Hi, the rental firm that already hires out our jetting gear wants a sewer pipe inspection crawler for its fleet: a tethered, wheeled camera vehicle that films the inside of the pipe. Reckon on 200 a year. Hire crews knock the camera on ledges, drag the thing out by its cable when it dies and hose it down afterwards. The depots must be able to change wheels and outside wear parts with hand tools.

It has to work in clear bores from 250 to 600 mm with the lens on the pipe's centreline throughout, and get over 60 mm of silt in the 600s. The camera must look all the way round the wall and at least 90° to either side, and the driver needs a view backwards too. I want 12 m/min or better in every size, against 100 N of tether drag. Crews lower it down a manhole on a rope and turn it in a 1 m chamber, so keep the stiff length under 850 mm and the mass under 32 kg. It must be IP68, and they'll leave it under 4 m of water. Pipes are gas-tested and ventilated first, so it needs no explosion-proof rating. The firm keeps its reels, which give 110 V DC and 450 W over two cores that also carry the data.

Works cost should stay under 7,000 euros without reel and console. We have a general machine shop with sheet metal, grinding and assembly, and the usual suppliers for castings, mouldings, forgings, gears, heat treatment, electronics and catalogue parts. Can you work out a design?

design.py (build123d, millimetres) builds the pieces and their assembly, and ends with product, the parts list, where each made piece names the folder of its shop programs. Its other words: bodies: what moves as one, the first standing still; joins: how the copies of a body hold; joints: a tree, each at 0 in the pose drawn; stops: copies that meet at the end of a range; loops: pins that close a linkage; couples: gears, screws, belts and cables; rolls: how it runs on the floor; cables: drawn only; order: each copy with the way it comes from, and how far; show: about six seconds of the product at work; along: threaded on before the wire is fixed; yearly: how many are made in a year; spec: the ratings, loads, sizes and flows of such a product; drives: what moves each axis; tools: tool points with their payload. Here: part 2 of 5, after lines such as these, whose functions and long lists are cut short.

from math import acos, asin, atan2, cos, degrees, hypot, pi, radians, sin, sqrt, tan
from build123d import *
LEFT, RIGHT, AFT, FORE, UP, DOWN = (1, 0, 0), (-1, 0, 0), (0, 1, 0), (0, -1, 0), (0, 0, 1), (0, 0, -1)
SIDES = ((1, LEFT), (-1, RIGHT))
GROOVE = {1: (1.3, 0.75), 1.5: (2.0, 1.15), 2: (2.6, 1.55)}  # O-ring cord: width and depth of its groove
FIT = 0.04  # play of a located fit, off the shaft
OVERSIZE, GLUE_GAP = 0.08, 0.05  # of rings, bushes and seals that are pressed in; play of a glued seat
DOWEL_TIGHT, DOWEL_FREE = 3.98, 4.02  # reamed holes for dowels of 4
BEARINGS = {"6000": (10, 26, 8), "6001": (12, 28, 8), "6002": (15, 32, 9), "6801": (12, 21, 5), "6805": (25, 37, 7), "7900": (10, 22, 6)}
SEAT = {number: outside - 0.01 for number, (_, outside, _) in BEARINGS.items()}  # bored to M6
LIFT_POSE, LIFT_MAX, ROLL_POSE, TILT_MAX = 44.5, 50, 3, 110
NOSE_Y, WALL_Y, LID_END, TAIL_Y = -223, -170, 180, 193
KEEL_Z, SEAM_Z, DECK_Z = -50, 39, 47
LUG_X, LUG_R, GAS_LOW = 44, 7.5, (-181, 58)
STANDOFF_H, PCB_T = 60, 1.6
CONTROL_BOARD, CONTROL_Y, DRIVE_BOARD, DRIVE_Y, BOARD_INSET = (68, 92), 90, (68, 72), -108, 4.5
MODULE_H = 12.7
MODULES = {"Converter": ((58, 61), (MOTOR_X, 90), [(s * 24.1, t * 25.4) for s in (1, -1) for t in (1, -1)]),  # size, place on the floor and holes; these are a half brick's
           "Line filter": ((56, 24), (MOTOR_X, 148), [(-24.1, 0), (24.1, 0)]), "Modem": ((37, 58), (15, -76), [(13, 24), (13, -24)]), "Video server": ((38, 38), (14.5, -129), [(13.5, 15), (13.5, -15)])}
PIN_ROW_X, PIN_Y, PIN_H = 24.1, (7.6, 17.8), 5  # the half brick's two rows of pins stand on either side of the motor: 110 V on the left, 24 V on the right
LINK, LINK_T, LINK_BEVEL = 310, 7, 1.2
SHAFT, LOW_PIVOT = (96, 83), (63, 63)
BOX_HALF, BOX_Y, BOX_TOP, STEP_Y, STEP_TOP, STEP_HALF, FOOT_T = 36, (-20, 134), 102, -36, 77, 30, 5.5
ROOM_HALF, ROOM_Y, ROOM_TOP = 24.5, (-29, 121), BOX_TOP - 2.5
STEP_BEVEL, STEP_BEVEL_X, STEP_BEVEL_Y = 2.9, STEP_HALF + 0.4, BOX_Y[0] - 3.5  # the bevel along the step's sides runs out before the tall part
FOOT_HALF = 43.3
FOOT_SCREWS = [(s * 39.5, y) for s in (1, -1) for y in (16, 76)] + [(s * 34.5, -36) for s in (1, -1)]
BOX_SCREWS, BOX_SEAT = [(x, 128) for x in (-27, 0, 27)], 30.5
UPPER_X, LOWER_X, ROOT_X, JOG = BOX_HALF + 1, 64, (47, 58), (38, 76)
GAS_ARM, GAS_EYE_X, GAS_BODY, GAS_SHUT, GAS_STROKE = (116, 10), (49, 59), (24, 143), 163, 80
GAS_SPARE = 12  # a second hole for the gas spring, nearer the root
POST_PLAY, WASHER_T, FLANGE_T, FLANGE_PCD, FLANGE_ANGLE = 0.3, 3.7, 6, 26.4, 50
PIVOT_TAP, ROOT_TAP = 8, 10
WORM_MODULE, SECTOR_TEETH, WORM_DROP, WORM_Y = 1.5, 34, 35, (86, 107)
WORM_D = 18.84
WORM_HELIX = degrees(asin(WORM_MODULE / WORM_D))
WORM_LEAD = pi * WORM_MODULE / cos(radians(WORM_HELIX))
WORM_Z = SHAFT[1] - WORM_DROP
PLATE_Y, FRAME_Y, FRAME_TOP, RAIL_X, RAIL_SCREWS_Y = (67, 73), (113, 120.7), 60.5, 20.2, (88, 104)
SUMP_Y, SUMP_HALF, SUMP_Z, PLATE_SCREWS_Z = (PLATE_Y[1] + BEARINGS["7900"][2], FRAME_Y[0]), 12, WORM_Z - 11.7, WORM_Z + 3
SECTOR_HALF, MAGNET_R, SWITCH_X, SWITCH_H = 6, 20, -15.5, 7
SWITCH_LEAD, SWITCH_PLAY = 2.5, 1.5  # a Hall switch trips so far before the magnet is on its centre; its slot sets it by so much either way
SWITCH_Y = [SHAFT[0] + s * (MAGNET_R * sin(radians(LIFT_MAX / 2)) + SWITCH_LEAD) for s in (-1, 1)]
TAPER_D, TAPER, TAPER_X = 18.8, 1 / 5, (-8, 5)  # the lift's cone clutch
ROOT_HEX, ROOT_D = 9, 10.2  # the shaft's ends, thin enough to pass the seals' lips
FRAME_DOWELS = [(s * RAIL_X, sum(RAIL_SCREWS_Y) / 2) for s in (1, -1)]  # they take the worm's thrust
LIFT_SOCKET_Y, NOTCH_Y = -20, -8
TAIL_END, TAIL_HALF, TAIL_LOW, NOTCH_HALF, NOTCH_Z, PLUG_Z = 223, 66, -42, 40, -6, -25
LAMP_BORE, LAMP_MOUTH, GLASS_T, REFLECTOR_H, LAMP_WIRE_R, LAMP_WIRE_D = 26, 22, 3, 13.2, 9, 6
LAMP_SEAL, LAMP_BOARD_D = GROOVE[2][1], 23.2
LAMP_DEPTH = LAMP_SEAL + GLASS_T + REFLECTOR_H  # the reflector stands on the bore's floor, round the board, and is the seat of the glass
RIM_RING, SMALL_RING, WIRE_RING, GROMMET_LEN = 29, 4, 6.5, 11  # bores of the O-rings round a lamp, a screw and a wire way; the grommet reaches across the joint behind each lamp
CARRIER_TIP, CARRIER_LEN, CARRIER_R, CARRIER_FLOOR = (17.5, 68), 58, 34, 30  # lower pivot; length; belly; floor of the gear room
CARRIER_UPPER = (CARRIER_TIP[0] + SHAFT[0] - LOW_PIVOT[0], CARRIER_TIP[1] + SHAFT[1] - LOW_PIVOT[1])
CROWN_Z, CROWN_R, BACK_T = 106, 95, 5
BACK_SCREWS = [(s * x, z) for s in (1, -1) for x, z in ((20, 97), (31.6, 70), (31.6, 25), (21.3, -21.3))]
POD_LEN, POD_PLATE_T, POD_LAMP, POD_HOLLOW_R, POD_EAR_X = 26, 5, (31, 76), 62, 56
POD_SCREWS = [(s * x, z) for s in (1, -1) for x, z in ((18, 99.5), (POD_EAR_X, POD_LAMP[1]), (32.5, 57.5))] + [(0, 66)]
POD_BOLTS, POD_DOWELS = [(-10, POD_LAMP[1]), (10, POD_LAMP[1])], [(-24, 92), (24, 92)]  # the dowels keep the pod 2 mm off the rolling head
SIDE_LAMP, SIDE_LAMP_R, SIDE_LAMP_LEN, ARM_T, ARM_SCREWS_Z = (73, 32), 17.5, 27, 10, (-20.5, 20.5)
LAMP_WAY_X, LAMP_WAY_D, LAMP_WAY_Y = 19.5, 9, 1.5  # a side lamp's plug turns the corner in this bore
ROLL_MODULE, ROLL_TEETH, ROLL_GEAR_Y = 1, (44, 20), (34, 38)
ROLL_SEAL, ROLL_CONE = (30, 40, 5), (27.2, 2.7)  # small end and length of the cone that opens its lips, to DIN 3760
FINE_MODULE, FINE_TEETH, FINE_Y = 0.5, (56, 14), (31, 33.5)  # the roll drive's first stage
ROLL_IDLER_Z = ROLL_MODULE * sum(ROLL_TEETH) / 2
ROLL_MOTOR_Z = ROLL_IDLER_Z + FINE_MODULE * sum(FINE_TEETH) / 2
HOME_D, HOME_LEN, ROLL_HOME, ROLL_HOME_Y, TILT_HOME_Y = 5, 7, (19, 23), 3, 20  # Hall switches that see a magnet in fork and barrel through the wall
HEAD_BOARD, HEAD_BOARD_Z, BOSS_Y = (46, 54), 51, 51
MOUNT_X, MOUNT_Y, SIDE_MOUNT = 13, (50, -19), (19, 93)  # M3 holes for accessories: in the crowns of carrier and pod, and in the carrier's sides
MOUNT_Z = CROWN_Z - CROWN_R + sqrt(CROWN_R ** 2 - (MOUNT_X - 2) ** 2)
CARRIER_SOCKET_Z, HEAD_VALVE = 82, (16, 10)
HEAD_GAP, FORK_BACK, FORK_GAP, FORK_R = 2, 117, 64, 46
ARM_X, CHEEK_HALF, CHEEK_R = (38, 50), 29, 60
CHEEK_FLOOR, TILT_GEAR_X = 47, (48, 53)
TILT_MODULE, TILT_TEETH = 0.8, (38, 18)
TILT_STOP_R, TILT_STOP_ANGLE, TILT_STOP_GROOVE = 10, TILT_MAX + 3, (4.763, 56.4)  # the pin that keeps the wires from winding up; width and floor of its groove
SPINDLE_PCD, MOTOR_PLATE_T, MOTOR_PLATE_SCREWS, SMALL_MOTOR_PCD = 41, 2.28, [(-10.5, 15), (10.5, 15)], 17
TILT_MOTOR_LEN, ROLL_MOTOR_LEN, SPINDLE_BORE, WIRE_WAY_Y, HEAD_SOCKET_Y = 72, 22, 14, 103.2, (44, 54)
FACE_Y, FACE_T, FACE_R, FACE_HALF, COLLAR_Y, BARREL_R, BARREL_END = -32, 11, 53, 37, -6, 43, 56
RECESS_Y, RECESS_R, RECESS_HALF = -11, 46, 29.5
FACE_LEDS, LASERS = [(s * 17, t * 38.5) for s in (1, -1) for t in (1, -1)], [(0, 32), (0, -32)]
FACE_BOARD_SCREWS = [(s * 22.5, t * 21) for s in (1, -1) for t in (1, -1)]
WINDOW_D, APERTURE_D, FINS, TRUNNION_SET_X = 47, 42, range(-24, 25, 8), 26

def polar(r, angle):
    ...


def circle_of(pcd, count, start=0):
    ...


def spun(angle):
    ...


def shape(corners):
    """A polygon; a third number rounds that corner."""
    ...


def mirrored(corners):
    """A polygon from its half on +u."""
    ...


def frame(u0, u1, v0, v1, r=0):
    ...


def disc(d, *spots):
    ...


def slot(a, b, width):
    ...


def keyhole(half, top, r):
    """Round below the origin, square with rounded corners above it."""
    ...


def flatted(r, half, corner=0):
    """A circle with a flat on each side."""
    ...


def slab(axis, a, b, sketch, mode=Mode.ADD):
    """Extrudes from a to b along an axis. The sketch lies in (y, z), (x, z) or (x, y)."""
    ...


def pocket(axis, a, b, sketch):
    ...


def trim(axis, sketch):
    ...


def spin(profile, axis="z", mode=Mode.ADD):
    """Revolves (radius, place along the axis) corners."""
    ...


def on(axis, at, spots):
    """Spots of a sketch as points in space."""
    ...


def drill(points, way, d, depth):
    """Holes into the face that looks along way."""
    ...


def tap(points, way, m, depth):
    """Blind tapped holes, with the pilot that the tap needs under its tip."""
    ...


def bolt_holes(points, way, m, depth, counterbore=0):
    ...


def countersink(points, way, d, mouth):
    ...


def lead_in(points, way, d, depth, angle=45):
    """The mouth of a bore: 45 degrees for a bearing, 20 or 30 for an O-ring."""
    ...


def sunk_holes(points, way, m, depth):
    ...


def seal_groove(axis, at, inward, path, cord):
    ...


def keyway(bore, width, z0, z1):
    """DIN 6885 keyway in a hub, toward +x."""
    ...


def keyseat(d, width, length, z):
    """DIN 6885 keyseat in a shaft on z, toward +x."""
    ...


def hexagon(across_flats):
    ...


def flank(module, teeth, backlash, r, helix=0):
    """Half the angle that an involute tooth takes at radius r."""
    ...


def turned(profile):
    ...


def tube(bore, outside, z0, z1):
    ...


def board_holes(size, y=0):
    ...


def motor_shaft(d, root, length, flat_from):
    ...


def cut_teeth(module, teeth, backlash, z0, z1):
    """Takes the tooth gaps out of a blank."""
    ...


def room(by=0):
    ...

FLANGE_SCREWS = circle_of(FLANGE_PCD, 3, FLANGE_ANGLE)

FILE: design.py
def make_lift_housing():
    front, back = BOX_Y
    with BuildPart() as p:
        slab("z", DECK_Z, BOX_TOP, mirrored([(BOX_HALF - 5, front), (BOX_HALF, front + 5), (BOX_HALF, back - 7), (BOX_HALF - 4, back)]))
        trim("y", mirrored([(BOX_HALF, 0), (BOX_HALF, BOX_TOP - 3), (BOX_HALF - 3, BOX_TOP)]))
        trim("x", shape([(front, 0), (back, 0), (back, BOX_TOP - 10), (back - 10, BOX_TOP), (front + 2, BOX_TOP), (front, BOX_TOP - 2)]))
        with BuildPart() as step:  # the low front over the motor
            slab("z", DECK_Z, STEP_TOP, mirrored([(STEP_HALF - 4, STEP_Y), (STEP_HALF, STEP_Y + 4), (STEP_HALF, front - 1, 8.5), (BOX_HALF, front + 5)]))
            trim("x", shape([(STEP_Y, 0), (0, 0), (0, STEP_TOP), (STEP_Y + 3, STEP_TOP), (STEP_Y, STEP_TOP - 3)]))
            for x in (STEP_BEVEL_X, -STEP_BEVEL_X):
                pocket("y", STEP_Y, STEP_BEVEL_Y, shape([(x - STEP_BEVEL, STEP_TOP), (x, STEP_TOP - STEP_BEVEL), (x + STEP_BEVEL, STEP_TOP)]))
                countersink([(x, STEP_BEVEL_Y, STEP_TOP)], UP, 0, 2 * STEP_BEVEL)
        slab("z", DECK_Z, DECK_Z + FOOT_T, mirrored([(FOOT_HALF, STEP_Y - 6, 5), (FOOT_HALF, 83, 5), (BOX_HALF, 90, 8.5), (BOX_HALF, 100)]))
        pocket("z", DECK_Z, STEP_TOP - 5, room())
        pocket("z", DECK_Z, ROOM_TOP, frame(-ROOM_HALF, ROOM_HALF, NOTCH_Y + 6, ROOM_Y[1], 6))
        pocket("z", STEP_TOP, BOX_TOP, frame(-12, 12, front - 8, NOTCH_Y, 6))  # the lift cable's plug stands here
        seal_groove("z", DECK_Z, 1, room(2.8), 1.5)
        bolt_holes(on("z", DECK_Z + FOOT_T, FOOT_SCREWS), UP, 3, FOOT_T)
        bolt_holes(on("z", BOX_TOP, BOX_SCREWS), UP, 3, BOX_TOP - DECK_Z, BOX_TOP - DECK_Z - BOX_SEAT)
        for s, way in SIDES:
            drill([(s * BOX_HALF, *SHAFT)], way, SEAT["6801"], BOX_HALF - ROOM_HALF)
            countersink([(s * BOX_HALF, *SHAFT)], way, SEAT["6801"], SEAT["6801"] + 1)
            tap(on("x", s * BOX_HALF, [(SHAFT[0] + u, SHAFT[1] + v) for u, v in FLANGE_SCREWS]), way, 2.5, 5)
            tap([(s * BOX_HALF, *LOW_PIVOT)], way, 5, PIVOT_TAP)
        drill([(0, LIFT_SOCKET_Y, STEP_TOP)], UP, 12, 5)
    return p.part


def sump():
    return frame(-SUMP_HALF, SUMP_HALF, *SUMP_Y, 4.2)


FRAME_SCREWS = [(s * RAIL_X, y) for s, _ in SIDES for y in RAIL_SCREWS_Y]


def make_worm_frame():  # a trough that keeps the worm in its grease, shut below and behind; both bearing seats are bored in line
    front, back = PLATE_Y[1], FRAME_Y[1]
    with BuildPart() as p:
        slab("y", front, back, mirrored([(14, WORM_Z - 13.5), (14, DECK_Z), (ROOM_HALF - 0.5, DECK_Z), (ROOM_HALF - 0.5, FRAME_TOP)]))
        trim("z", shape([(-ROOM_HALF, 0), (ROOM_HALF, 0), (ROOM_HALF, back, 7), (-ROOM_HALF, back, 7)]))
        pocket("z", SUMP_Z, FRAME_TOP, sump())
        drill([(0, front, WORM_Z)], FORE, SEAT["7900"], WORM_END - front)
        drill([(0, front, WORM_Z)], FORE, 17, WORM_END + 0.4 - front)
        lead_in([(0, front, WORM_Z)], FORE, SEAT["7900"], 0.4)
        bolt_holes(on("z", FRAME_TOP, FRAME_SCREWS), UP, 3, FRAME_TOP - DECK_Z, 4)
        drill(on("z", FRAME_TOP, FRAME_DOWELS), UP, DOWEL_FREE, FRAME_TOP - DECK_Z)
        tap([(SWITCH_X, y, FRAME_TOP) for y in SWITCH_Y], UP, 2.5, 6)
        tap(on("y", front, [(s * RAIL_X, PLATE_SCREWS_Z) for s, _ in SIDES]), FORE, 3, 9)
    return p.part


def make_worm_plate():  # carries the motor and backs the front bearing
    front, back = PLATE_Y
    with BuildPart() as p:
        slab("y", front, back, mirrored([(11, WORM_Z - 13, 3), (17.2, WORM_Z - 7, 3), (17.2, DECK_Z + 1.2, 1.5), (ROOM_HALF - 0.5, DECK_Z + 1.2), (ROOM_HALF - 0.5, WORM_Z + 14, 4)]))
        drill([(0, back, WORM_Z)], AFT, 16, back - front)
        sunk_holes(on("y", back, [(s * 13, WORM_Z) for s, _ in SIDES]), AFT, 3, back - front)
        bolt_holes(on("y", back, [(s * RAIL_X, PLATE_SCREWS_Z) for s, _ in SIDES]), AFT, 3, back - front)
    return p.part


def make_lift_motor():
    with BuildPart() as p:
        spin([(3.2, 2), (7.98, 2), (7.98, 0), (16, 0), (16, -42), (14, -42), (14, -86), (0, -86), (0, -5), (3.2, -5)])
        drill(on("z", 0, circle_of(26, 2)), UP, 3, 5)
    return p.part


def make_lift_motor_shaft():
    return motor_shaft(6, 4.9, 18, 8)


WORM_TIP, WORM_ROOT, WORM_SET_Y = WORM_D / 2 + WORM_MODULE, WORM_D / 2 - 1.25 * WORM_MODULE, 82.5
WORM_GAP = WORM_LEAD / 2 + 0.15 - 2.5 * WORM_MODULE * tan(radians(20))  # width at the root
WORM_TAPER = WORM_TIP - WORM_ROOT  # both ends of the thread are coned, so that it runs out blunt
WORM_COLLAR, WORM_GAP_Y, WORM_END = 6.5, SHAFT[0] + WORM_LEAD / 2, FRAME_Y[0] + BEARINGS["7900"][2]
WORM_BLANK = [(3.01, PLATE_Y[1]), (4.7, PLATE_Y[1]), (5, PLATE_Y[1] + 0.3), (5, SUMP_Y[0]), (WORM_COLLAR, SUMP_Y[0]), (WORM_COLLAR, WORM_Y[0]), (WORM_ROOT - 0.2, WORM_Y[0]), (WORM_TIP, WORM_Y[0] + WORM_TAPER),
              (WORM_TIP, WORM_Y[1] - WORM_TAPER), (WORM_ROOT - 0.2, WORM_Y[1]), (WORM_COLLAR, WORM_Y[1]), (WORM_COLLAR, FRAME_Y[0]), (5, FRAME_Y[0]), (5, WORM_END - 0.3), (4.7, WORM_END), (0, WORM_END), (0, WORM_Y[0] + 2), (3.01, WORM_Y[0] + 2)]


def make_worm():
    """On z, measured like the hull's y. The thread's crest faces +x under the lift shaft."""
    flare, start = (WORM_TIP + 0.2 - WORM_ROOT) * tan(radians(20)), WORM_GAP_Y - 4 * WORM_LEAD
    gap = Plane.XZ * shape([(WORM_ROOT, start - WORM_GAP / 2), (WORM_TIP + 0.2, start - WORM_GAP / 2 - flare), (WORM_TIP + 0.2, start + WORM_GAP / 2 + flare), (WORM_ROOT, start + WORM_GAP / 2)])
    turn = Solid.sweep(gap.face(), Wire([Edge.make_helix(WORM_LEAD, WORM_LEAD, WORM_D / 2, center=(0, 0, start))]), is_frenet=True)
    with BuildPart() as p:
        spin(WORM_BLANK)
        for k in range(7):
            add(Pos(0, 0, k * WORM_LEAD) * turn, mode=Mode.SUBTRACT)
        drill([(WORM_COLLAR, 0, WORM_SET_Y)], LEFT, 4, WORM_COLLAR)
    return p.part


SECTOR_PITCH_R = WORM_MODULE * SECTOR_TEETH / 2 / cos(radians(WORM_HELIX))
SECTOR_ROOT, SECTOR_R, SECTOR_HUB_R = SECTOR_PITCH_R - 1.25 * WORM_MODULE, SECTOR_PITCH_R + 1.5 * WORM_MODULE, 16
THROAT = WORM_DROP - SECTOR_PITCH_R - WORM_MODULE  # radius of the hollow in its rim, about the worm's axis
GASH_X, GASH_LEAN, SECTOR_BACKLASH = WORM_DROP + 4.5, 5.5, 0.1  # the gaps curve about a leaning axis beyond the worm's: the flanks follow the thread within 0.05 across the whole face
SECTOR_MID = -90 - LIFT_POSE + LIFT_MAX / 2  # the middle of the teeth
SECTOR_GAPS = [(k - 14.5) * 360 / SECTOR_TEETH for k in range(9)]  # round eight teeth
SECTOR_BACK = ROOM_Y[1] - SHAFT[0] - 2  # a flat takes the idle tip off the last tooth, which faces the housing's rear wall when the lift is down


def taper_r(x):
    return (TAPER_D - TAPER * x) / 2


SECTOR_BLANK = [(taper_r(-SECTOR_HALF), -SECTOR_HALF), (SECTOR_R, -SECTOR_HALF), (SECTOR_R, SECTOR_HALF), (taper_r(SECTOR_HALF), SECTOR_HALF)]


def sector_outline():
    with BuildSketch() as s:
        Circle(SECTOR_HUB_R)
        first, last, root = SECTOR_GAPS[0], SECTOR_GAPS[-1], SECTOR_ROOT - 1
        add(shape([(0, 0), polar(SECTOR_HUB_R, SECTOR_MID - 80), polar(root, first), polar(40, first), polar(40, last), polar(root, last), polar(SECTOR_HUB_R, SECTOR_MID + 80)]))
        add(spun(-LIFT_POSE) * frame(SECTOR_BACK, 40, -40, 0), mode=Mode.SUBTRACT)
    return s.sketch


def gap_flank(s):
    """One flank of the gap that lies on +x, from its root outward."""
    at = lambda r: polar(r, s * (180 / SECTOR_TEETH - flank(WORM_MODULE, SECTOR_TEETH, SECTOR_BACKLASH, r, WORM_HELIX)))
    return Edge.make_three_point_arc(*map(at, (SECTOR_ROOT, SECTOR_PITCH_R, SECTOR_R)))


def make_sector():
    """A throated bronze wheel, run in with its worm: 320 MPa on the flanks at the rated torque and 400 where its clutch slips, of 520 that it bears."""
    left, right = gap_flank(1), gap_flank(-1)
    gap = Face(Wire([left, right, *[Edge.make_line(left @ end, right @ end) for end in (0, 1)]]))
    gash = Rot(-GASH_LEAN, 0, 0) * Solid.revolve(gap, 360, Axis((GASH_X, 0, 0), AFT))
    with BuildPart() as p:
        spin(SECTOR_BLANK)
        Torus(WORM_DROP, THROAT, mode=Mode.SUBTRACT)
        for angle in SECTOR_GAPS:
            add(spun(angle) * gash, mode=Mode.SUBTRACT)
        trim("z", sector_outline())
        drill([(*polar(MAGNET_R, SECTOR_MID), -SECTOR_HALF)], DOWN, 4, 2)
    return p.part


# The sector sits on the shaft's taper, pressed on by a disc spring: the nut is set on the bench until it slips at 28 N m, which takes about 2300 N of the spring's 3900.
# Run to either end of its range, the lift slips back into step with its links.
LIFT_DISC = (31.5, 16.3, 1.75, 0.4)  # outside, bore, thickness, and the 0.4 of its cone that is left
LIFT_NUT_X, LIFT_THREAD_X = SECTOR_HALF + sum(LIFT_DISC[2:]), (TAPER_X[1] + 2.5, 16.5)
SPIGOT_X, SHAFT_END, LIFT_CONE_X = BOX_HALF - 3.5, ROOT_X[1] - 0.3, (43.5, 46)
LIFT_BEARING_X = SPIGOT_X - BEARINGS["6801"][2]


def lift_shaft_profile(stock=0):
    """stock is left for grinding on the journals, which are the seals' tracks too."""
    (full, thin), (start, stop), r = LIFT_CONE_X, LIFT_THREAD_X, ROOT_D / 2
    end = [(0, SHAFT_END), (r - 0.7, SHAFT_END), (r, SHAFT_END - 0.7), (r, thin), (6 + stock, full - stock * (thin - full) / (6 - r)), (6 + stock, LIFT_BEARING_X), (6.7, LIFT_BEARING_X), (7, LIFT_BEARING_X - 0.3)]
    middle = [(7, TAPER_X[0]), *[(taper_r(x), x) for x in TAPER_X], (6.9, TAPER_X[1]), (6.9, start), (8, start), (8, stop - 1), (7, stop)]
    return [(r, -x) for r, x in end] + middle + end[::-1]


def make_lift_shaft():
    with BuildPart() as p:
        spin(lift_shaft_profile())
        for s in (1, -1):
            pocket("z", s * ROOT_X[0], s * SHAFT_END, disc(14) - hexagon(ROOT_HEX))
            tap([(0, 0, s * SHAFT_END)], (0, 0, s), 5, ROOT_TAP)
    return p.part


def disc_spring(outside, bore, thickness, cone, sunk=0):
    """As it sits, with its rim on z = 0. It is drawn deeper by sunk at rim and bore, into what it presses."""
    return turned([(outside / 2, -sunk), (outside / 2, thickness - sunk), (bore / 2, cone + thickness + sunk), (bore / 2, cone + sunk)])


def make_lift_nut():
    with BuildPart() as p:
        slab("z", 0, 8, hexagon(24))
        drill([(0, 0, 8)], UP, 16, 8)
    return p.part


SPIGOT_R, FLANGE_X = 10.5 - FIT / 2, BOX_HALF + FLANGE_T
SEAL_FLANGE = [(8, SPIGOT_X), (SPIGOT_R, SPIGOT_X), (SPIGOT_R, SPIGOT_X + 0.8), (10.5 - GROOVE[1.5][1], SPIGOT_X + 0.8), (10.5 - GROOVE[1.5][1], SPIGOT_X + 2.8), (SPIGOT_R, SPIGOT_X + 2.8), (SPIGOT_R, BOX_HALF),
               (16, BOX_HALF), (16, FLANGE_X), (9.3, FLANGE_X), (9, FLANGE_X - 0.3), (9, FLANGE_X - 3), (8, FLANGE_X - 3)]


def make_seal_flange():
    with BuildPart() as p:
        spin(SEAL_FLANGE)
        bolt_holes(on("z", FLANGE_X, FLANGE_SCREWS), UP, 2.5, FLANGE_T)
    return p.part


def make_pot_case():
    r = (SEAT["6801"] - GLUE_GAP) / 2
    return turned([(8.7, ROOM_HALF - 7), (12.5, ROOM_HALF - 7), (12.5, ROOM_HALF), (r, ROOM_HALF), (r, ROOM_HALF + 2.5), (8.7, ROOM_HALF + 2.5)])


def make_limit_switch():
    with BuildPart() as p:
        slab("z", 0, SWITCH_H, frame(-3.5, -SWITCH_X - SECTOR_HALF - 1.5, -4.5, 4.5, 1))
        pocket("z", 0, SWITCH_H, slot((0, -SWITCH_PLAY), (0, SWITCH_PLAY), 2.7))
    return p.part


# ---------------------------------------------------------------- links: root at the origin, lying forward
NOTCH = (LOW_PIVOT[0] - SHAFT[0], LOW_PIVOT[1] - SHAFT[1])
CLAMP_Y = 13
UNDERSIDE = ((-JOG[1], -5.5), (-LINK, -11))
BUFFER_WAY = Vector(0, UNDERSIDE[0][1] - UNDERSIDE[1][1], UNDERSIDE[1][0] - UNDERSIDE[0][0]).normalized()
LUG = Vector(0, *GAS_LOW) - Vector(0, *SHAFT)
BUFFER_SEAT = LUG - BUFFER_WAY * (LUG - Vector(0, *UNDERSIDE[0])).dot(BUFFER_WAY)  # the lowered lift rests on the hull's lugs, and spares the worm its knocks
BUFFER_X, BUFFER_H = UPPER_X + LINK_T / 2, 7.5


def upper_link_outline():
    with BuildSketch() as s:
        add(shape([(20, -12.5, 4), (20, 12.5, 4), (-JOG[0], 12.5, 40), (-JOG[1], 18.5, 40), (-130, 18.5, 200), (-LINK, 11), UNDERSIDE[1], (*UNDERSIDE[0], 40), (-JOG[0] - 8, -12.5, 20)]))
        add(disc(22, (-LINK, 0)))
        add(disc(22, NOTCH), mode=Mode.SUBTRACT)
    return s.sketch


def crank_bevel(s):
    """What the bevel takes from the outer edge of an upper link: along the root, down the crank, and along the blade."""
    (near, far), root, blade = JOG, ROOT_X[1], UPPER_X + LINK_T
    with BuildPart() as plate:
        slab("x", 0, -s * LINK_T, upper_link_outline())
        chamfer(plate.faces().sort_by(Axis.X)[-1 if s > 0 else 0].edges(), LINK_BEVEL)
    rim = extrude(Plane.YZ * upper_link_outline(), amount=LINK_BEVEL, dir=(-s, 0, 0), mode=Mode.PRIVATE) - plate.part
    stretch = lambda a, b: rim & extrude(frame(-9, 9, a, b), amount=30, both=True, mode=Mode.PRIVATE)
    lean = (root - blade) / (far - near)
    crank = stretch(-far, -near).transform_geometry(Matrix([[1, s * lean, 0, s * (root + lean * near)], [0, 1, 0, 0], [0, 0, 1, 0]]))
    return [Pos(s * root, 0, 0) * stretch(-near, 30), crank, Pos(s * blade, 0, 0) * stretch(-LINK - 20, -far)]


def upper_link(s):
    way, inner, outer = (s, 0, 0), UPPER_X, UPPER_X + LINK_T
    with BuildPart() as p:
        slab("x", s * inner, s * ROOT_X[1], upper_link_outline())
        trim("z", shape([(s * x, y) for x, y in ((ROOT_X[0], 30), (ROOT_X[1], 30), (ROOT_X[1], -JOG[0]), (outer, -JOG[1]), (outer, -LINK - 20), (inner, -LINK - 20), (inner, -JOG[1] + 4), (ROOT_X[0], -JOG[0] + 4))]))
        add(crank_bevel(s), mode=Mode.SUBTRACT)
        pocket("x", s * inner, s * ROOT_X[1], hexagon(ROOT_HEX + 0.02))  # clamped on the shaft's hexagon: 100 MPa where the clutch slips
        pocket("x", s * inner, s * ROOT_X[1], slot((22, 0), (-16, 0), 2.5))  # clamp slit, 2.5 for the cutter
        clamp = (s * sum(ROOT_X) / 2, CLAMP_Y)
        bolt_holes([(*clamp, 12.5)], UP, 4, 12.5, 4.5)
        drill([(*clamp, 0)], UP, 4, 12.5)
        drill(on("x", s * outer, [(k * GAS_SPARE - GAS_ARM[0], GAS_ARM[1]) for k in (0, 1)]), way, 5, LINK_T)
        drill([(s * outer, -LINK, 0)], way, 12, LINK_T)
        tap([BUFFER_SEAT + (s * BUFFER_X, 0, 0)], BUFFER_WAY, 3, 7)
    return p.part


def make_left_upper_link():
    return upper_link(1)


def make_right_upper_link():
    return upper_link(-1)


def make_lift_buffer():
    return turned([(0, -6), (1.5, -6), (1.5, 0), (4, 0), (4, BUFFER_H - 1), (3, BUFFER_H), (0, BUFFER_H)])


def make_lower_link():
    with BuildPart() as p:
        with BuildSketch(Plane.YZ):
            add(shape([(0, 12), (-60, 16, 60), (-LINK, 12.5), (-LINK, -12.5), (-65, -9, 60), (-26, -13.5, 20), (0, -12)]))
            add(disc(24))
            add(disc(25, (-LINK, 0)))
        extrude(amount=LINK_T / 2, both=True)
        chamfer([e for f in p.faces().filter_by(Axis.X) for e in f.edges()], LINK_BEVEL)
        drill(on("x", LINK_T / 2, [(0, 0), (-LINK, 0)]), LEFT, 12, LINK_T)
    return p.part


JOURNAL, JOURNAL_R = LINK_T + 1 + POST_PLAY, 5 - FIT / 2
POST_LEN = LOWER_X - 1 - BOX_HALF
PIVOT_POST = [(2.6, 0), (8.4, 0), (9, 0.6), (9, POST_LEN - 0.6), (8.4, POST_LEN), (JOURNAL_R, POST_LEN), (JOURNAL_R, POST_LEN + JOURNAL - 0.4), (JOURNAL_R - 0.4, POST_LEN + JOURNAL), (2.6, POST_LEN + JOURNAL)]
PIVOT_SLEEVE = [(2.6, 0), (JOURNAL_R, 0), (JOURNAL_R, JOURNAL - 0.4), (JOURNAL_R - 0.4, JOURNAL), (2.6, JOURNAL)]
EYE_LEN = GAS_EYE_X[1] + POST_PLAY - LUG_X
EYE_POST = [(2.6, 0), (6, 0), (6, GAS_EYE_X[0] - LUG_X), (4 - FIT, GAS_EYE_X[0] - LUG_X), (4 - FIT, EYE_LEN - 0.3), (3.7, EYE_LEN), (2.6, EYE_LEN)]
CONE_WASHER = [(2.75, 0), (9, 0), (9, 1.2), (6.5, WASHER_T), (5.6, WASHER_T), (2.75, WASHER_T - 2.85)]


def make_pivot_post():
    return turned(PIVOT_POST)


def make_pivot_sleeve():
    return turned(PIVOT_SLEEVE)


def make_eye_post():
    return turned(EYE_POST)


def make_cone_washer():
    return turned(CONE_WASHER)


def make_bush():
    return turned([(5.02, 0), (8.5, 0), (8.5, 1), (6 + OVERSIZE / 2, 1), (6 + OVERSIZE / 2, LINK_T + 1), (5.02, LINK_T + 1)])


def gas_eye():
    slab("x", -5, 5, shape([(-6.5, -7, 6.4), (6.5, -7, 6.4), (6.5, 13), (-6.5, 13)]))
    drill([(5, 0, 0)], LEFT, 8.1, 10)


def make_gas_cylinder():
    a, b = GAS_BODY
    with BuildPart() as p:
        spin([(0, 11), (5, 11), (6.5, 13), (6.5, a), (8, a), (9, a + 1), (9, b - 1), (8, b), (4.05, b), (4.05, b - 8), (7, b - 8), (7, b - 14 - GAS_STROKE), (0, b - 14 - GAS_STROKE)])
        gas_eye()
    return p.part


def make_gas_rod():
    fitting = GAS_SHUT - GAS_BODY[1]
    piston = fitting + GAS_STROKE + 8
    with BuildPart() as p:
        spin([(0, 11), (5, 11), (6.5, 13), (6.5, fitting), (4, fitting), (4, piston), (6.95, piston), (6.95, piston + 6), (0, piston + 6)])
        gas_eye()
    return p.part


# ---------------------------------------------------------------- carrier, pod and side lamps
def carrier_outline():
    with BuildSketch() as s:
        add(mirrored([(CARRIER_R, 0), (BOX_HALF, 7), (BOX_HALF, CROWN_Z + 1)]))
        add(shape([(-60, -1), (60, -1), (60, CROWN_Z - CROWN_R), (-60, CROWN_Z - CROWN_R)]) + disc(2 * CROWN_R, (0, CROWN_Z - CROWN_R)), mode=Mode.INTERSECT)
        Circle(CARRIER_R)
    return s.sketch


def gear_room(by=0):
    return keyhole(ROOM_HALF + by, 90 + by, 14 + by)


def wire_room():
    return mirrored([(ROOM_HALF, 68.5, 7), (ROOM_HALF, 90, 14)])


def pod_seal_path():
    return frame(-27.5, 27.5, POD_LAMP[1] - 7, POD_LAMP[1] + 7, 6)

def make_carrier():
    with BuildPart() as p:
        slab("y", 0, CARRIER_LEN, carrier_outline())
        pocket("y", CARRIER_FLOOR, CARRIER_LEN, gear_room())
        pocket("y", 8, CARRIER_FLOOR, wire_room())
        pocket("y", 8, CARRIER_FLOOR, frame(-6, 6, ROLL_MOTOR_Z, 72))  # way for the motor's leads
        pocket("y", CARRIER_FLOOR - MOTOR_PLATE_T, CARRIER_FLOOR, Pos(0, ROLL_MOTOR_Z) * motor_plate_outline(0.5))
        drill([(0, CARRIER_FLOOR, ROLL_MOTOR_Z)], AFT, 27, 27)
        drill([(0, CARRIER_FLOOR, ROLL_IDLER_Z)], AFT, DOWEL_TIGHT, 7)
        drill(on("y", CARRIER_FLOOR, [ROLL_HOME]), AFT, HOME_D, CARRIER_FLOOR - ROLL_HOME_Y)
        seat, seal = SEAT["6805"] / 2, ROLL_SEAL[1] / 2
        spin([(0, 0), (seal + 0.4, 0), (seal, 0.4), (seal, ROLL_SEAL[2]), (seat, ROLL_SEAL[2]), (seat, 14), (16.5, 14), (16.5, CARRIER_FLOOR - 7), (seat, CARRIER_FLOOR - 7), (seat, CARRIER_FLOOR), (0, CARRIER_FLOOR)], "y", Mode.SUBTRACT)
        lead_in([(0, CARRIER_FLOOR, 0)], AFT, 2 * seat, 0.4)
        lead_in([(0, ROLL_SEAL[2], 0)], FORE, 2 * seat, 0.4)
        seal_groove("y", CARRIER_LEN, -1, gear_room(2.4), 1.5)
        tap(on("y", CARRIER_LEN, BACK_SCREWS), AFT, 2.5, 6.5)
        tap(on("y", CARRIER_FLOOR - MOTOR_PLATE_T, [(u, ROLL_MOTOR_Z + v) for u, v in MOTOR_PLATE_SCREWS]), AFT, 3, 5.5)
        bolt_holes(on("y", 0, POD_BOLTS), FORE, 4, 8)
        drill(on("y", 0, POD_DOWELS), FORE, DOWEL_TIGHT, 5.5)
        for s, way in SIDES:
            drill([(s * (POD_LAMP[0] - LAMP_WIRE_R), 0, POD_LAMP[1])], FORE, LAMP_WIRE_D, 8)
            tap(on("x", s * BOX_HALF, [CARRIER_TIP, CARRIER_UPPER]), way, 5, PIVOT_TAP)
            tap([(s * BOX_HALF, *SIDE_MOUNT)], way, 3, 6)
            tap([(s * MOUNT_X, MOUNT_Y[0], MOUNT_Z)], UP, 3, 6)
            tap(on("x", s * BOX_HALF, [(ARM_T / 2, SIDE_LAMP[1] + z) for z in ARM_SCREWS_Z]), way, 3, 6)
            drill([(s * BOX_HALF, ARM_T / 2, SIDE_LAMP[1])], way, LAMP_WIRE_D, BOX_HALF - LAMP_WAY_X)
            drill([(s * LAMP_WAY_X, CARRIER_FLOOR, SIDE_LAMP[1])], AFT, LAMP_WAY_D, CARRIER_FLOOR - LAMP_WAY_Y)
    return p.part


SLIP_RING_PINS, SLIP_PIN_TIGHT = [(0, 9.5), (0, -9.5)], 2.48  # the slip ring rides on the spindle, and these keep its case from turning


def make_carrier_cover():
    with BuildPart() as p:
        slab("y", CARRIER_LEN, CARRIER_LEN + BACK_T, carrier_outline())
        chamfer(p.faces().sort_by(Axis.Y)[-1].edges(), 1.5)
        bosses = board_holes(HEAD_BOARD, HEAD_BOARD_Z)
        slab("y", BOSS_Y, CARRIER_LEN, disc(7, *bosses, *SLIP_RING_PINS))
        tap(on("y", BOSS_Y, bosses), FORE, 2.5, 6)
        drill(on("y", BOSS_Y, SLIP_RING_PINS), FORE, SLIP_PIN_TIGHT, 7)
        bolt_holes(on("y", CARRIER_LEN + BACK_T, BACK_SCREWS), AFT, 2.5, BACK_T, 2.5)
        drill([(0, CARRIER_LEN + BACK_T, CARRIER_SOCKET_Z)], AFT, 12, BACK_T)
        drill(on("y", CARRIER_LEN + BACK_T, [HEAD_VALVE]), AFT, 8, BACK_T)
    return p.part


def pod_outline():
    x, z = POD_LAMP
    rise = z - CROWN_Z + CROWN_R
    r, shoulder = CROWN_R - hypot(x, rise), degrees(atan2(rise, x))
    round_lamp = lambda s, angle: (s * (x + polar(r, angle)[0]), z + polar(r, angle)[1])
    with BuildSketch() as s:
        with BuildLine():
            ThreePointArc(round_lamp(-1, shoulder), (0, CROWN_Z), round_lamp(1, shoulder))
            for side in (1, -1):
                ThreePointArc(round_lamp(side, shoulder), round_lamp(side, 0), round_lamp(side, -40))
                Polyline(round_lamp(side, -40), (side * 33, 43), (0, 43))
        make_face()
        Circle(POD_HOLLOW_R, mode=Mode.SUBTRACT)
        fillet([v for v in s.vertices() if v.Y < 55], 2.5)
        add(slot((-POD_EAR_X, z), (POD_EAR_X, z), 13))  # ears for the outer screws
        fillet([v for v in s.vertices() if x < abs(v.X) < x + r and abs(abs(v.Y - z) - 6.5) < 0.01], 3.3)
    return s.sketch


POD_LAMPS = [(s * POD_LAMP[0], POD_LAMP[1]) for s in (1, -1)]


def make_pod():
    with BuildPart() as p:
        slab("y", -POD_LEN, 0, pod_outline())
        drill(on("y", -POD_LEN, POD_LAMPS), FORE, LAMP_BORE, LAMP_DEPTH)
        drill(on("y", 0, [(s * (POD_LAMP[0] - LAMP_WIRE_R), POD_LAMP[1]) for s in (1, -1)]), AFT, LAMP_WIRE_D, POD_LEN - LAMP_DEPTH)
        tap(on("y", -POD_LEN, POD_SCREWS), FORE, 2.5, 6.5)
        tap(on("y", 0, POD_BOLTS), AFT, 4, 9.5)
        drill(on("y", 0, POD_DOWELS), AFT, DOWEL_FREE, 6.5)
        tap([(s * MOUNT_X, MOUNT_Y[1], MOUNT_Z) for s, _ in SIDES], UP, 3, 6)
        seal_groove("y", 0, -1, pod_seal_path(), 1.5)
        for lamp in POD_LAMPS:
            seal_groove("y", -POD_LEN, 1, disc(RIM_RING + 1.5, lamp), 1.5)
    return p.part


def make_pod_plate():
    front = -POD_LEN - POD_PLATE_T
    with BuildPart() as p:
        slab("y", front, -POD_LEN, pod_outline())
        chamfer(p.faces().sort_by(Axis.Y)[0].edges(), 1.2)
        drill(on("y", front, POD_LAMPS), FORE, LAMP_MOUTH, POD_PLATE_T)
        countersink(on("y", front, POD_LAMPS), FORE, LAMP_MOUTH, LAMP_MOUTH + 7)
        bolt_holes(on("y", front, POD_SCREWS), FORE, 2.5, POD_PLATE_T, 2.5)
    return p.part


def make_lamp_arm():
    """The origin is the lamp's seat; the foot lies toward -x."""
    reach = SIDE_LAMP[0] - BOX_HALF
    with BuildPart() as p:
        with BuildSketch(Plane.XZ.offset(-ARM_T)) as s:
            Circle(SIDE_LAMP_R)
            add(shape([(0, 6), (5.5 - reach, 6, 3.3), (5.5 - reach, 24.5), (-reach, 24.5), (-reach, -24.5), (5.5 - reach, -24.5), (5.5 - reach, -6, 3.3), (0, -6)]))
            fillet([v for v in s.vertices() if -SIDE_LAMP_R < v.X < -10], 3.3)
        extrude(amount=ARM_T)
        slab("y", ARM_T, ARM_T + 10, disc(13))
        bolt_holes([(0, ARM_T + 10, 0)], AFT, 4, ARM_T + 10, 4.8)
        drill([(-LAMP_WIRE_R, 0, 0)], FORE, LAMP_WIRE_D, 7)
        drill([(-reach, ARM_T / 2, 0)], RIGHT, 3.5, reach - LAMP_WIRE_R + 0.5)
        bolt_holes(on("x", -reach, [(ARM_T / 2, z) for z in ARM_SCREWS_Z]), RIGHT, 3, 5.5)
        seal_groove("y", 0, 1, disc(28), 1.5)
        drill([(0, 0, 0)], FORE, SMALL_RING + 3.8, GROOVE[1.5][1])  # O-rings round the screw and round the wires
        drill([(-reach, ARM_T / 2, 0)], RIGHT, WIRE_RING + 2.1, GROOVE[1][1])
    return p.part


BEZEL_THREAD, BEZEL_LEN = 31, 9
LAMP_FLOOR = SIDE_LAMP_LEN - LAMP_DEPTH
LAMP_BODY = [(0, 0), (SIDE_LAMP_R, 0), *[c for z in (3.5, 7, 10.5, 14) for c in ((SIDE_LAMP_R, z), (SIDE_LAMP_R - 1, z), (SIDE_LAMP_R - 1, z + 1.5), (SIDE_LAMP_R, z + 1.5))], (SIDE_LAMP_R, SIDE_LAMP_LEN - BEZEL_LEN - 0.2),
             (14.7, SIDE_LAMP_LEN - BEZEL_LEN - 0.2), (14.7, SIDE_LAMP_LEN - BEZEL_LEN + 1.8), (BEZEL_THREAD / 2, SIDE_LAMP_LEN - BEZEL_LEN + 1.8), (BEZEL_THREAD / 2, SIDE_LAMP_LEN - 0.7), (14.8, SIDE_LAMP_LEN),
             (LAMP_BORE / 2, SIDE_LAMP_LEN), (LAMP_BORE / 2, LAMP_FLOOR), (0, LAMP_FLOOR)]
BEZEL_SEAL_R = 14.7 + GROOVE[1.5][1]  # over the O-ring in the thread's relief
BEZEL = [(BEZEL_THREAD / 2, 2 - BEZEL_LEN), (BEZEL_SEAL_R, 2 - BEZEL_LEN), (BEZEL_SEAL_R, 0.3 - BEZEL_LEN), (BEZEL_SEAL_R + 0.3, -BEZEL_LEN), (SIDE_LAMP_R, -BEZEL_LEN),
         (SIDE_LAMP_R, 1.5), (SIDE_LAMP_R - 1.5, 3), (LAMP_MOUTH / 2 + 2.2, 3), (LAMP_MOUTH / 2, 0.8), (LAMP_MOUTH / 2, 0), (15.7, 0), (15.7, -2), (BEZEL_THREAD / 2, -2)]
SKIRT_H, THROAT_R = 3.2, 6
REFLECTOR = [(11.9, 0), (12.9, 0), (12.9, REFLECTOR_H), (10.8, REFLECTOR_H), (9.7, 9), (8, 5.8), (THROAT_R, SKIRT_H + 0.6), (THROAT_R, SKIRT_H), (11.9, SKIRT_H)]
LAMP_PLUG_LEN = TAIL_END - 3 - LAMP_DEPTH - TAIL_Y


def make_lamp_body():
    with BuildPart() as p:
        spin(LAMP_BODY)
        tap([(0, 0, 0)], DOWN, 4, 6)
        drill([(-LAMP_WIRE_R, 0, 0)], DOWN, LAMP_WIRE_D, LAMP_FLOOR)
    return p.part


def make_bezel():
    return turned(BEZEL)


def make_reflector():
    return turned(REFLECTOR)


LAMP_PLUG = tube(0, LAMP_BORE - FIT, 0, LAMP_PLUG_LEN)


def make_lamp_plug():  # carries a tail lamp's heat to the hull
    with BuildPart() as p:
        spin(LAMP_PLUG)
        drill([(-LAMP_WIRE_R, 0, 0)], DOWN, LAMP_WIRE_D, LAMP_PLUG_LEN)
    return p.part


def make_lamp_board():
    return turned(tube(0, LAMP_BOARD_D, 0, PCB_T))


def board(size, hole):
    with BuildPart() as p:
        slab("z", 0, PCB_T, frame(-size[0] / 2, size[0] / 2, -size[1] / 2, size[1] / 2))
        drill(on("z", PCB_T, board_holes(size)), UP, hole, PCB_T)
    return p.part


def make_control_board():
    return board(CONTROL_BOARD, 3.2)


def make_drive_board():
    return board(DRIVE_BOARD, 3.2)


def make_head_board():
    return board(HEAD_BOARD, 2.7)


FACE_BOARD_R, FACE_BOARD_HALF, FACE_BOARD_HOLE = RECESS_R - 0.3, RECESS_HALF - 1.5, 34


def make_face_board():
    with BuildPart() as p:
        slab("z", 0, PCB_T, flatted(FACE_BOARD_R, FACE_BOARD_HALF))
        drill([(0, 0, PCB_T)], UP, FACE_BOARD_HOLE, PCB_T)
        drill(on("z", PCB_T, LASERS), UP, 7, PCB_T)
        drill(on("z", PCB_T, FACE_BOARD_SCREWS), UP, 2.2, PCB_T)
    return p.part


def module(name):
    """The case of a bought unit that is screwed down on the hull's floor."""
    (width, length), _, holes = MODULES[name]
    with BuildPart() as p:
        slab("z", 0, MODULE_H, frame(-width / 2, width / 2, -length / 2, length / 2, 2))
        bolt_holes(on("z", MODULE_H, holes), UP, 3, MODULE_H)
    return p.part


def make_converter():
    near, far = PIN_Y
    with BuildPart() as p:
        add(module("Converter"))
        slab("z", MODULE_H, MODULE_H + PIN_H, disc(2, (-PIN_ROW_X, far), (-PIN_ROW_X, -far)))
        slab("z", MODULE_H, MODULE_H + PIN_H, disc(1, *[(-PIN_ROW_X, y) for y in (-near, 0, near)], *[(PIN_ROW_X, y) for y in (-far, -near, near, far)]))
    return p.part


# ---------------------------------------------------------------- roll and tilt drives
SPINDLE_FLANGE, SPINDLE_END, ROLL_KEY_Y, THREAD_RELIEF = 5, 48.4, 34.5, (38.7, 40.7)


def spindle_profile(stock=0):
    """stock is left for grinding on the pilot, the seal's track and the bearing seats."""
    back, pilot, track, seat, (small, length) = -HEAD_GAP - SPINDLE_FLANGE, 25 - FIT / 2 + stock, ROLL_SEAL[0] / 2 + stock, 12.5 + stock, ROLL_CONE
    return [(SPINDLE_BORE / 2, back), (24.6, back), (pilot, back + 0.4 + stock), (pilot, -HEAD_GAP), (track, -HEAD_GAP), (track, 7 - length * (2 * track - small) / (ROLL_SEAL[0] - small)), (small / 2, 7), (seat, 7),
            (seat, THREAD_RELIEF[0] - 1 - 5 * stock), (12.3, THREAD_RELIEF[0]), (11.7, THREAD_RELIEF[0]), (11.7, THREAD_RELIEF[1]), (12.5, THREAD_RELIEF[1]), (12.5, SPINDLE_END - 0.7), (11.8, SPINDLE_END), (SPINDLE_BORE / 2 + 0.8, SPINDLE_END),
            (SPINDLE_BORE / 2, SPINDLE_END - 1.4)]


ROLL_SPACER = tube(25.1, 28.4, 14, CARRIER_FLOOR - 7)  # as long as the carrier's shoulder, so the clutch's springs clamp the inner rings and not the balls


def make_spindle():
    """On z, measured like the carrier's y."""
    with BuildPart() as p:
        spin(spindle_profile())
        keyseat(25, 4, 8, ROLL_KEY_Y - 0.3)  # a key of 4 x 4, as the hollow spindle has no wall for the 8 x 7 of its diameter
        sunk_holes(on("z", -HEAD_GAP, circle_of(SPINDLE_PCD, 4, 45)), UP, 3, SPINDLE_FLANGE)
    return p.part


HEAD_BACKLASH = 0.08
# The roll gear is squeezed between the hub's flange and a plate that the hub's flats drive. Three nested disc springs give 310 N as they sit, at 530 MPa:
# it slips at 0.15 x 310 N x (16.3 + 17.9) mm = 1.6 N m. The lock nut bears on the springs only, and sets this.
CLUTCH_R, CLUTCH_FLAT, CLUTCH_PLATE_R, CLUTCH_PLATE_T = 15.6, 14.4, 20.2, 1.52
CLUTCH_DISC, CLUTCH_DISCS = (39.6, 25.5, 0.5, 0.4), 3  # outside, bore, thickness, and what is left of the 0.8 of its cone
DISCS_Y = ROLL_GEAR_Y[1] + CLUTCH_PLATE_T
NUT_Y, CLUTCH_FLAT_Y = DISCS_Y + CLUTCH_DISCS * CLUTCH_DISC[2] + CLUTCH_DISC[3], (ROLL_GEAR_Y[1] - 0.4, DISCS_Y - 0.3)
CLUTCH_HUB = [(12.52, CARRIER_FLOOR), (14.2, CARRIER_FLOOR), (14.2, 31.5), (17, 31.5), (17, ROLL_GEAR_Y[0]), (CLUTCH_R, ROLL_GEAR_Y[0]), (CLUTCH_R, CLUTCH_FLAT_Y[1] - 0.3), (CLUTCH_R - 0.3, CLUTCH_FLAT_Y[1]),
              (12.52, CLUTCH_FLAT_Y[1])]
ROLL_GEAR = tube(2 * CLUTCH_R + FIT, ROLL_MODULE * (ROLL_TEETH[0] + 2), *ROLL_GEAR_Y)
ROLL_IDLER_Y, ROLL_IDLER_TIP = (FINE_Y[1], ROLL_GEAR_Y[1] + 0.6), ROLL_MODULE * (ROLL_TEETH[1] + 2) / 2
ROLL_IDLER = [(2.5, CARRIER_FLOOR + 0.1), (3.7, CARRIER_FLOOR + 0.1), (4.02, CARRIER_FLOOR + 0.6), (4.02, ROLL_IDLER_Y[0]), (ROLL_IDLER_TIP, ROLL_IDLER_Y[0]), (ROLL_IDLER_TIP, ROLL_IDLER_Y[1]), (2.5, ROLL_IDLER_Y[1])]
ROLL_WHEEL = tube(8, FINE_MODULE * (FINE_TEETH[0] + 2), *FINE_Y)
ROLL_PINION_Y, ROLL_SET_Y = (CARRIER_FLOOR + 0.3, CARRIER_FLOOR + 8.3), CARRIER_FLOOR + 6
ROLL_PINION = tube(3.02, FINE_MODULE * (FINE_TEETH[1] + 2), *ROLL_PINION_Y)
ROLL_PIN = [(0, CARRIER_FLOOR - 6), (1.7, CARRIER_FLOOR - 6), (2.01, CARRIER_FLOOR - 5.6), (2.01, CARRIER_FLOOR), (2.5 - FIT / 2, CARRIER_FLOOR), (2.5 - FIT / 2, ROLL_IDLER_Y[1] + 0.1), (4, ROLL_IDLER_Y[1] + 0.1),
            (4, ROLL_IDLER_Y[1] + 1.1), (0, ROLL_IDLER_Y[1] + 1.1)]
TILT_TIP = TILT_MODULE * (TILT_TEETH[0] + 2) / 2
TILT_PINION = tube(4.02, TILT_MODULE * (TILT_TEETH[1] + 2), *TILT_GEAR_X)
TILT_IDLER = [(3, CHEEK_FLOOR + 0.1), (5, CHEEK_FLOOR + 0.1), (5, TILT_GEAR_X[0]), (TILT_TIP, TILT_GEAR_X[0]), (TILT_TIP, TILT_GEAR_X[1]), (5, TILT_GEAR_X[1]), (5, TILT_GEAR_X[1] - 1.2), (3, TILT_GEAR_X[1] - 1.2)]
TILT_PIN = [(0, CHEEK_FLOOR - 5.5), (2.2, CHEEK_FLOOR - 5.5), (2.515, CHEEK_FLOOR - 5.1), (2.515, CHEEK_FLOOR), (3 - FIT / 2, CHEEK_FLOOR), (3 - FIT / 2, TILT_GEAR_X[1] - 1.1), (4.5, TILT_GEAR_X[1] - 1.1), (4.5, TILT_GEAR_X[1]), (0, TILT_GEAR_X[1])]
TRUNNION_IN, TRUNNION_R = 22.5, 5 - FIT / 4


def make_roll_gear():
    with BuildPart() as p:
        spin(ROLL_GEAR)
        cut_teeth(ROLL_MODULE, ROLL_TEETH[0], HEAD_BACKLASH, *ROLL_GEAR_Y)
    return p.part


def make_clutch_hub():
    with BuildPart() as p:
        spin(CLUTCH_HUB)
        keyway(25, 4, CARRIER_FLOOR, DISCS_Y)
        for s in (1, -1):
            pocket("z", *CLUTCH_FLAT_Y, frame(-CLUTCH_R, CLUTCH_R, s * CLUTCH_FLAT, s * CLUTCH_PLATE_R))
    return p.part


def make_clutch_plate():
    with BuildPart() as p:
        slab("z", 0, CLUTCH_PLATE_T, disc(2 * CLUTCH_PLATE_R) - spun(90) * flatted(CLUTCH_R + 0.15, CLUTCH_FLAT + 0.1))
    return p.part


def make_roll_spacer():
    return turned(ROLL_SPACER)


def make_roll_idler():
    with BuildPart() as p:
        spin(ROLL_IDLER)
        cut_teeth(ROLL_MODULE, ROLL_TEETH[1], HEAD_BACKLASH, *ROLL_IDLER_Y)
    return p.part


def make_roll_wheel():
    with BuildPart() as p:
        spin(ROLL_WHEEL)
        cut_teeth(FINE_MODULE, FINE_TEETH[0], HEAD_BACKLASH, *FINE_Y)
    return p.part


def make_roll_pin():
    return turned(ROLL_PIN)


def make_roll_pinion():
    with BuildPart() as p:
        spin(ROLL_PINION)
        cut_teeth(FINE_MODULE, FINE_TEETH[1], HEAD_BACKLASH, *ROLL_PINION_Y)
        drill([(4, 0, ROLL_SET_Y)], LEFT, 2, 4)
    return p.part


def make_tilt_pinion():
    with BuildPart() as p:
        spin(TILT_PINION)
        cut_teeth(TILT_MODULE, TILT_TEETH[1], HEAD_BACKLASH, *TILT_GEAR_X)
        drill([(8, 0, sum(TILT_GEAR_X) / 2)], LEFT, 2.5, 8)
    return p.part


def make_tilt_idler():
    with BuildPart() as p:
        spin(TILT_IDLER)
        cut_teeth(TILT_MODULE, TILT_TEETH[0], HEAD_BACKLASH, *TILT_GEAR_X)
    return p.part


def make_tilt_pin():
    return turned(TILT_PIN)


def trunnion_profile(geared, stock=0):
    """One cone of 30 degrees opens the seal's lips, and then seats in the barrel's lead-in. stock is left for grinding on the seal's track."""
    cone = lambda r: (r, FACE_HALF - 0.8 + (r - 5) / tan(radians(30)))
    bore, head = (0, [(TILT_TIP, TILT_GEAR_X[0]), (TILT_TIP, TILT_GEAR_X[1]), (0, TILT_GEAR_X[1])]) if geared else (2.5, [(9, TILT_GEAR_X[0]), (9, TILT_GEAR_X[0] + 1.2), (4.5, TILT_GEAR_X[0] + 1.2), (2.5, TILT_GEAR_X[0] - 2.3)])
    return [(bore, TRUNNION_IN), (TRUNNION_R - 0.5, TRUNNION_IN), (TRUNNION_R, TRUNNION_IN + 0.5), (TRUNNION_R, 32), (3.85, 32), (3.85, 34), (TRUNNION_R, 34), cone(TRUNNION_R), cone(6 + stock),
            (6 + stock, CHEEK_FLOOR), (7.2, CHEEK_FLOOR), (7.2, TILT_GEAR_X[0]), *head]


def trunnion(geared):
    with BuildPart() as p:
        spin(trunnion_profile(geared))
        pocket("z", TRUNNION_SET_X - 2.6, TRUNNION_SET_X + 2.6, frame(-6, -4.2, -6, 6))  # flat for the set screw
        if geared:
            cut_teeth(TILT_MODULE, TILT_TEETH[0], HEAD_BACKLASH, *TILT_GEAR_X)
            drill([(TILT_STOP_R, 0, TILT_GEAR_X[1])], UP, 3.97, TILT_GEAR_X[1] - TILT_GEAR_X[0])
    return p.part


def make_tilt_gear():
    return trunnion(True)


def make_wire_trunnion():
    return trunnion(False)


def motor_plate_outline(by=0):
    return frame(-15 - by, 15 + by, -12.5 - by, 19.5 + by, 5 + by)


def make_motor_plate():
    with BuildPart() as p:
        slab("z", 0, MOTOR_PLATE_T, motor_plate_outline())
        drill([(0, 0, MOTOR_PLATE_T)], UP, 7.2, MOTOR_PLATE_T)
        sunk_holes(on("z", MOTOR_PLATE_T, circle_of(SMALL_MOTOR_PCD, 2)), UP, 2.5, MOTOR_PLATE_T)
        bolt_holes(on("z", MOTOR_PLATE_T, MOTOR_PLATE_SCREWS), UP, 3, MOTOR_PLATE_T)
    return p.part


def head_motor(r, gearbox, length, shaft):
    bush = (shaft + FIT) / 2
    with BuildPart() as p:
        spin([(bush, 1.8), (3.5, 1.8), (3.5, 0), (r, 0), (r, -gearbox), (r - 0.3, -gearbox), (r - 0.3, -length), (0, -length), (0, -4), (bush, -4)])
        drill(on("z", 0, circle_of(SMALL_MOTOR_PCD, 2)), UP, 2.5, 5)
    return p.part


def make_roll_motor():
    return head_motor(13, 12, ROLL_MOTOR_LEN, 3)


def make_tilt_motor():
    return head_motor(12.5, 32, TILT_MOTOR_LEN, 4)


def make_roll_motor_shaft():
    return motor_shaft(3, 3.9, 11, 6)


def make_tilt_motor_shaft():
    return motor_shaft(4, 3.9, 7.8, 3)


def make_slip_ring():
    with BuildPart() as p:
        spin([(2.1, 29), (6.25, 29), (6.25, BOSS_Y - 2), (12, BOSS_Y - 2), (12, BOSS_Y), (0, BOSS_Y), (0, 40), (2.1, 40)])
        bolt_holes(on("z", BOSS_Y, SLIP_RING_PINS), UP, 2.5, 2)
    return p.part


def make_slip_rotor():
    return turned([(1.5, 22), (2.5, 22), (2.5, 28), (2, 28), (2, 39.9), (1.5, 39.9)])


def make_rotor_sleeve():
    """Its slit lets it over the leads, and the air from the carrier into the head."""
    with BuildPart() as p:
        spin(tube(4.8, SPINDLE_BORE + 0.2, 22, 28))
        pocket("z", 22, 28, frame(0, SPINDLE_BORE, -0.5, 0.5))
    return p.part


def make_head_socket():
    with BuildPart() as p:
        slab("x", -CHEEK_FLOOR - 5.5, -CHEEK_FLOOR, frame(*HEAD_SOCKET_Y, -7, 7))
        pocket("y", HEAD_SOCKET_Y[1] - 4, HEAD_SOCKET_Y[1], head_plug_section())
    return p.part


def head_plug_section():
    """Two rows of ten at a pitch of 1; one corner is its key."""
    near, far = -CHEEK_FLOOR - 0.8, -CHEEK_FLOOR - 4.7
    return shape([(near, -5.5), (near, 5.5), (far + 1, 5.5), (far, 4.5), (far, -5.5)])


def make_head_plug():
    with BuildPart() as p:
        slab("y", HEAD_SOCKET_Y[1] - 4, HEAD_SOCKET_Y[1] + 2, head_plug_section())
    return p.part


def make_head_valve():
    with BuildPart() as p:
        spin([(1.5, -BACK_T), (4, -BACK_T), (4, 0), (6.5, 0), (6.5, 1.5), (4, 2.5), (0, 2.5), (0, 1), (1.5, 1)])
        slab("z", 2.5, 10, shape(circle_of(11.5, 6)))
    return p.part


def make_lock_nut():
    with BuildPart() as p:
        spin([(12.5, 0), (19, 0), (19, 5), (16, 7), (12.5, 7)])
        for k in range(4):
            pocket("z", 0, 7, Rot(0, 0, 45 + 90 * k) * frame(17, 20, -2.5, 2.5))
    return p.part


# ---------------------------------------------------------------- head
def cheek_outline():
    with BuildSketch() as s:
        Circle(CHEEK_HALF)
        add(frame(0, FORK_BACK, -CHEEK_HALF, CHEEK_HALF))
    return s.sketch


def cheek_room(by=0):
    return frame(-17.5 - by, FORK_BACK - 6.5 + by, -17.5 - by, 17.5 + by, 7 + by)
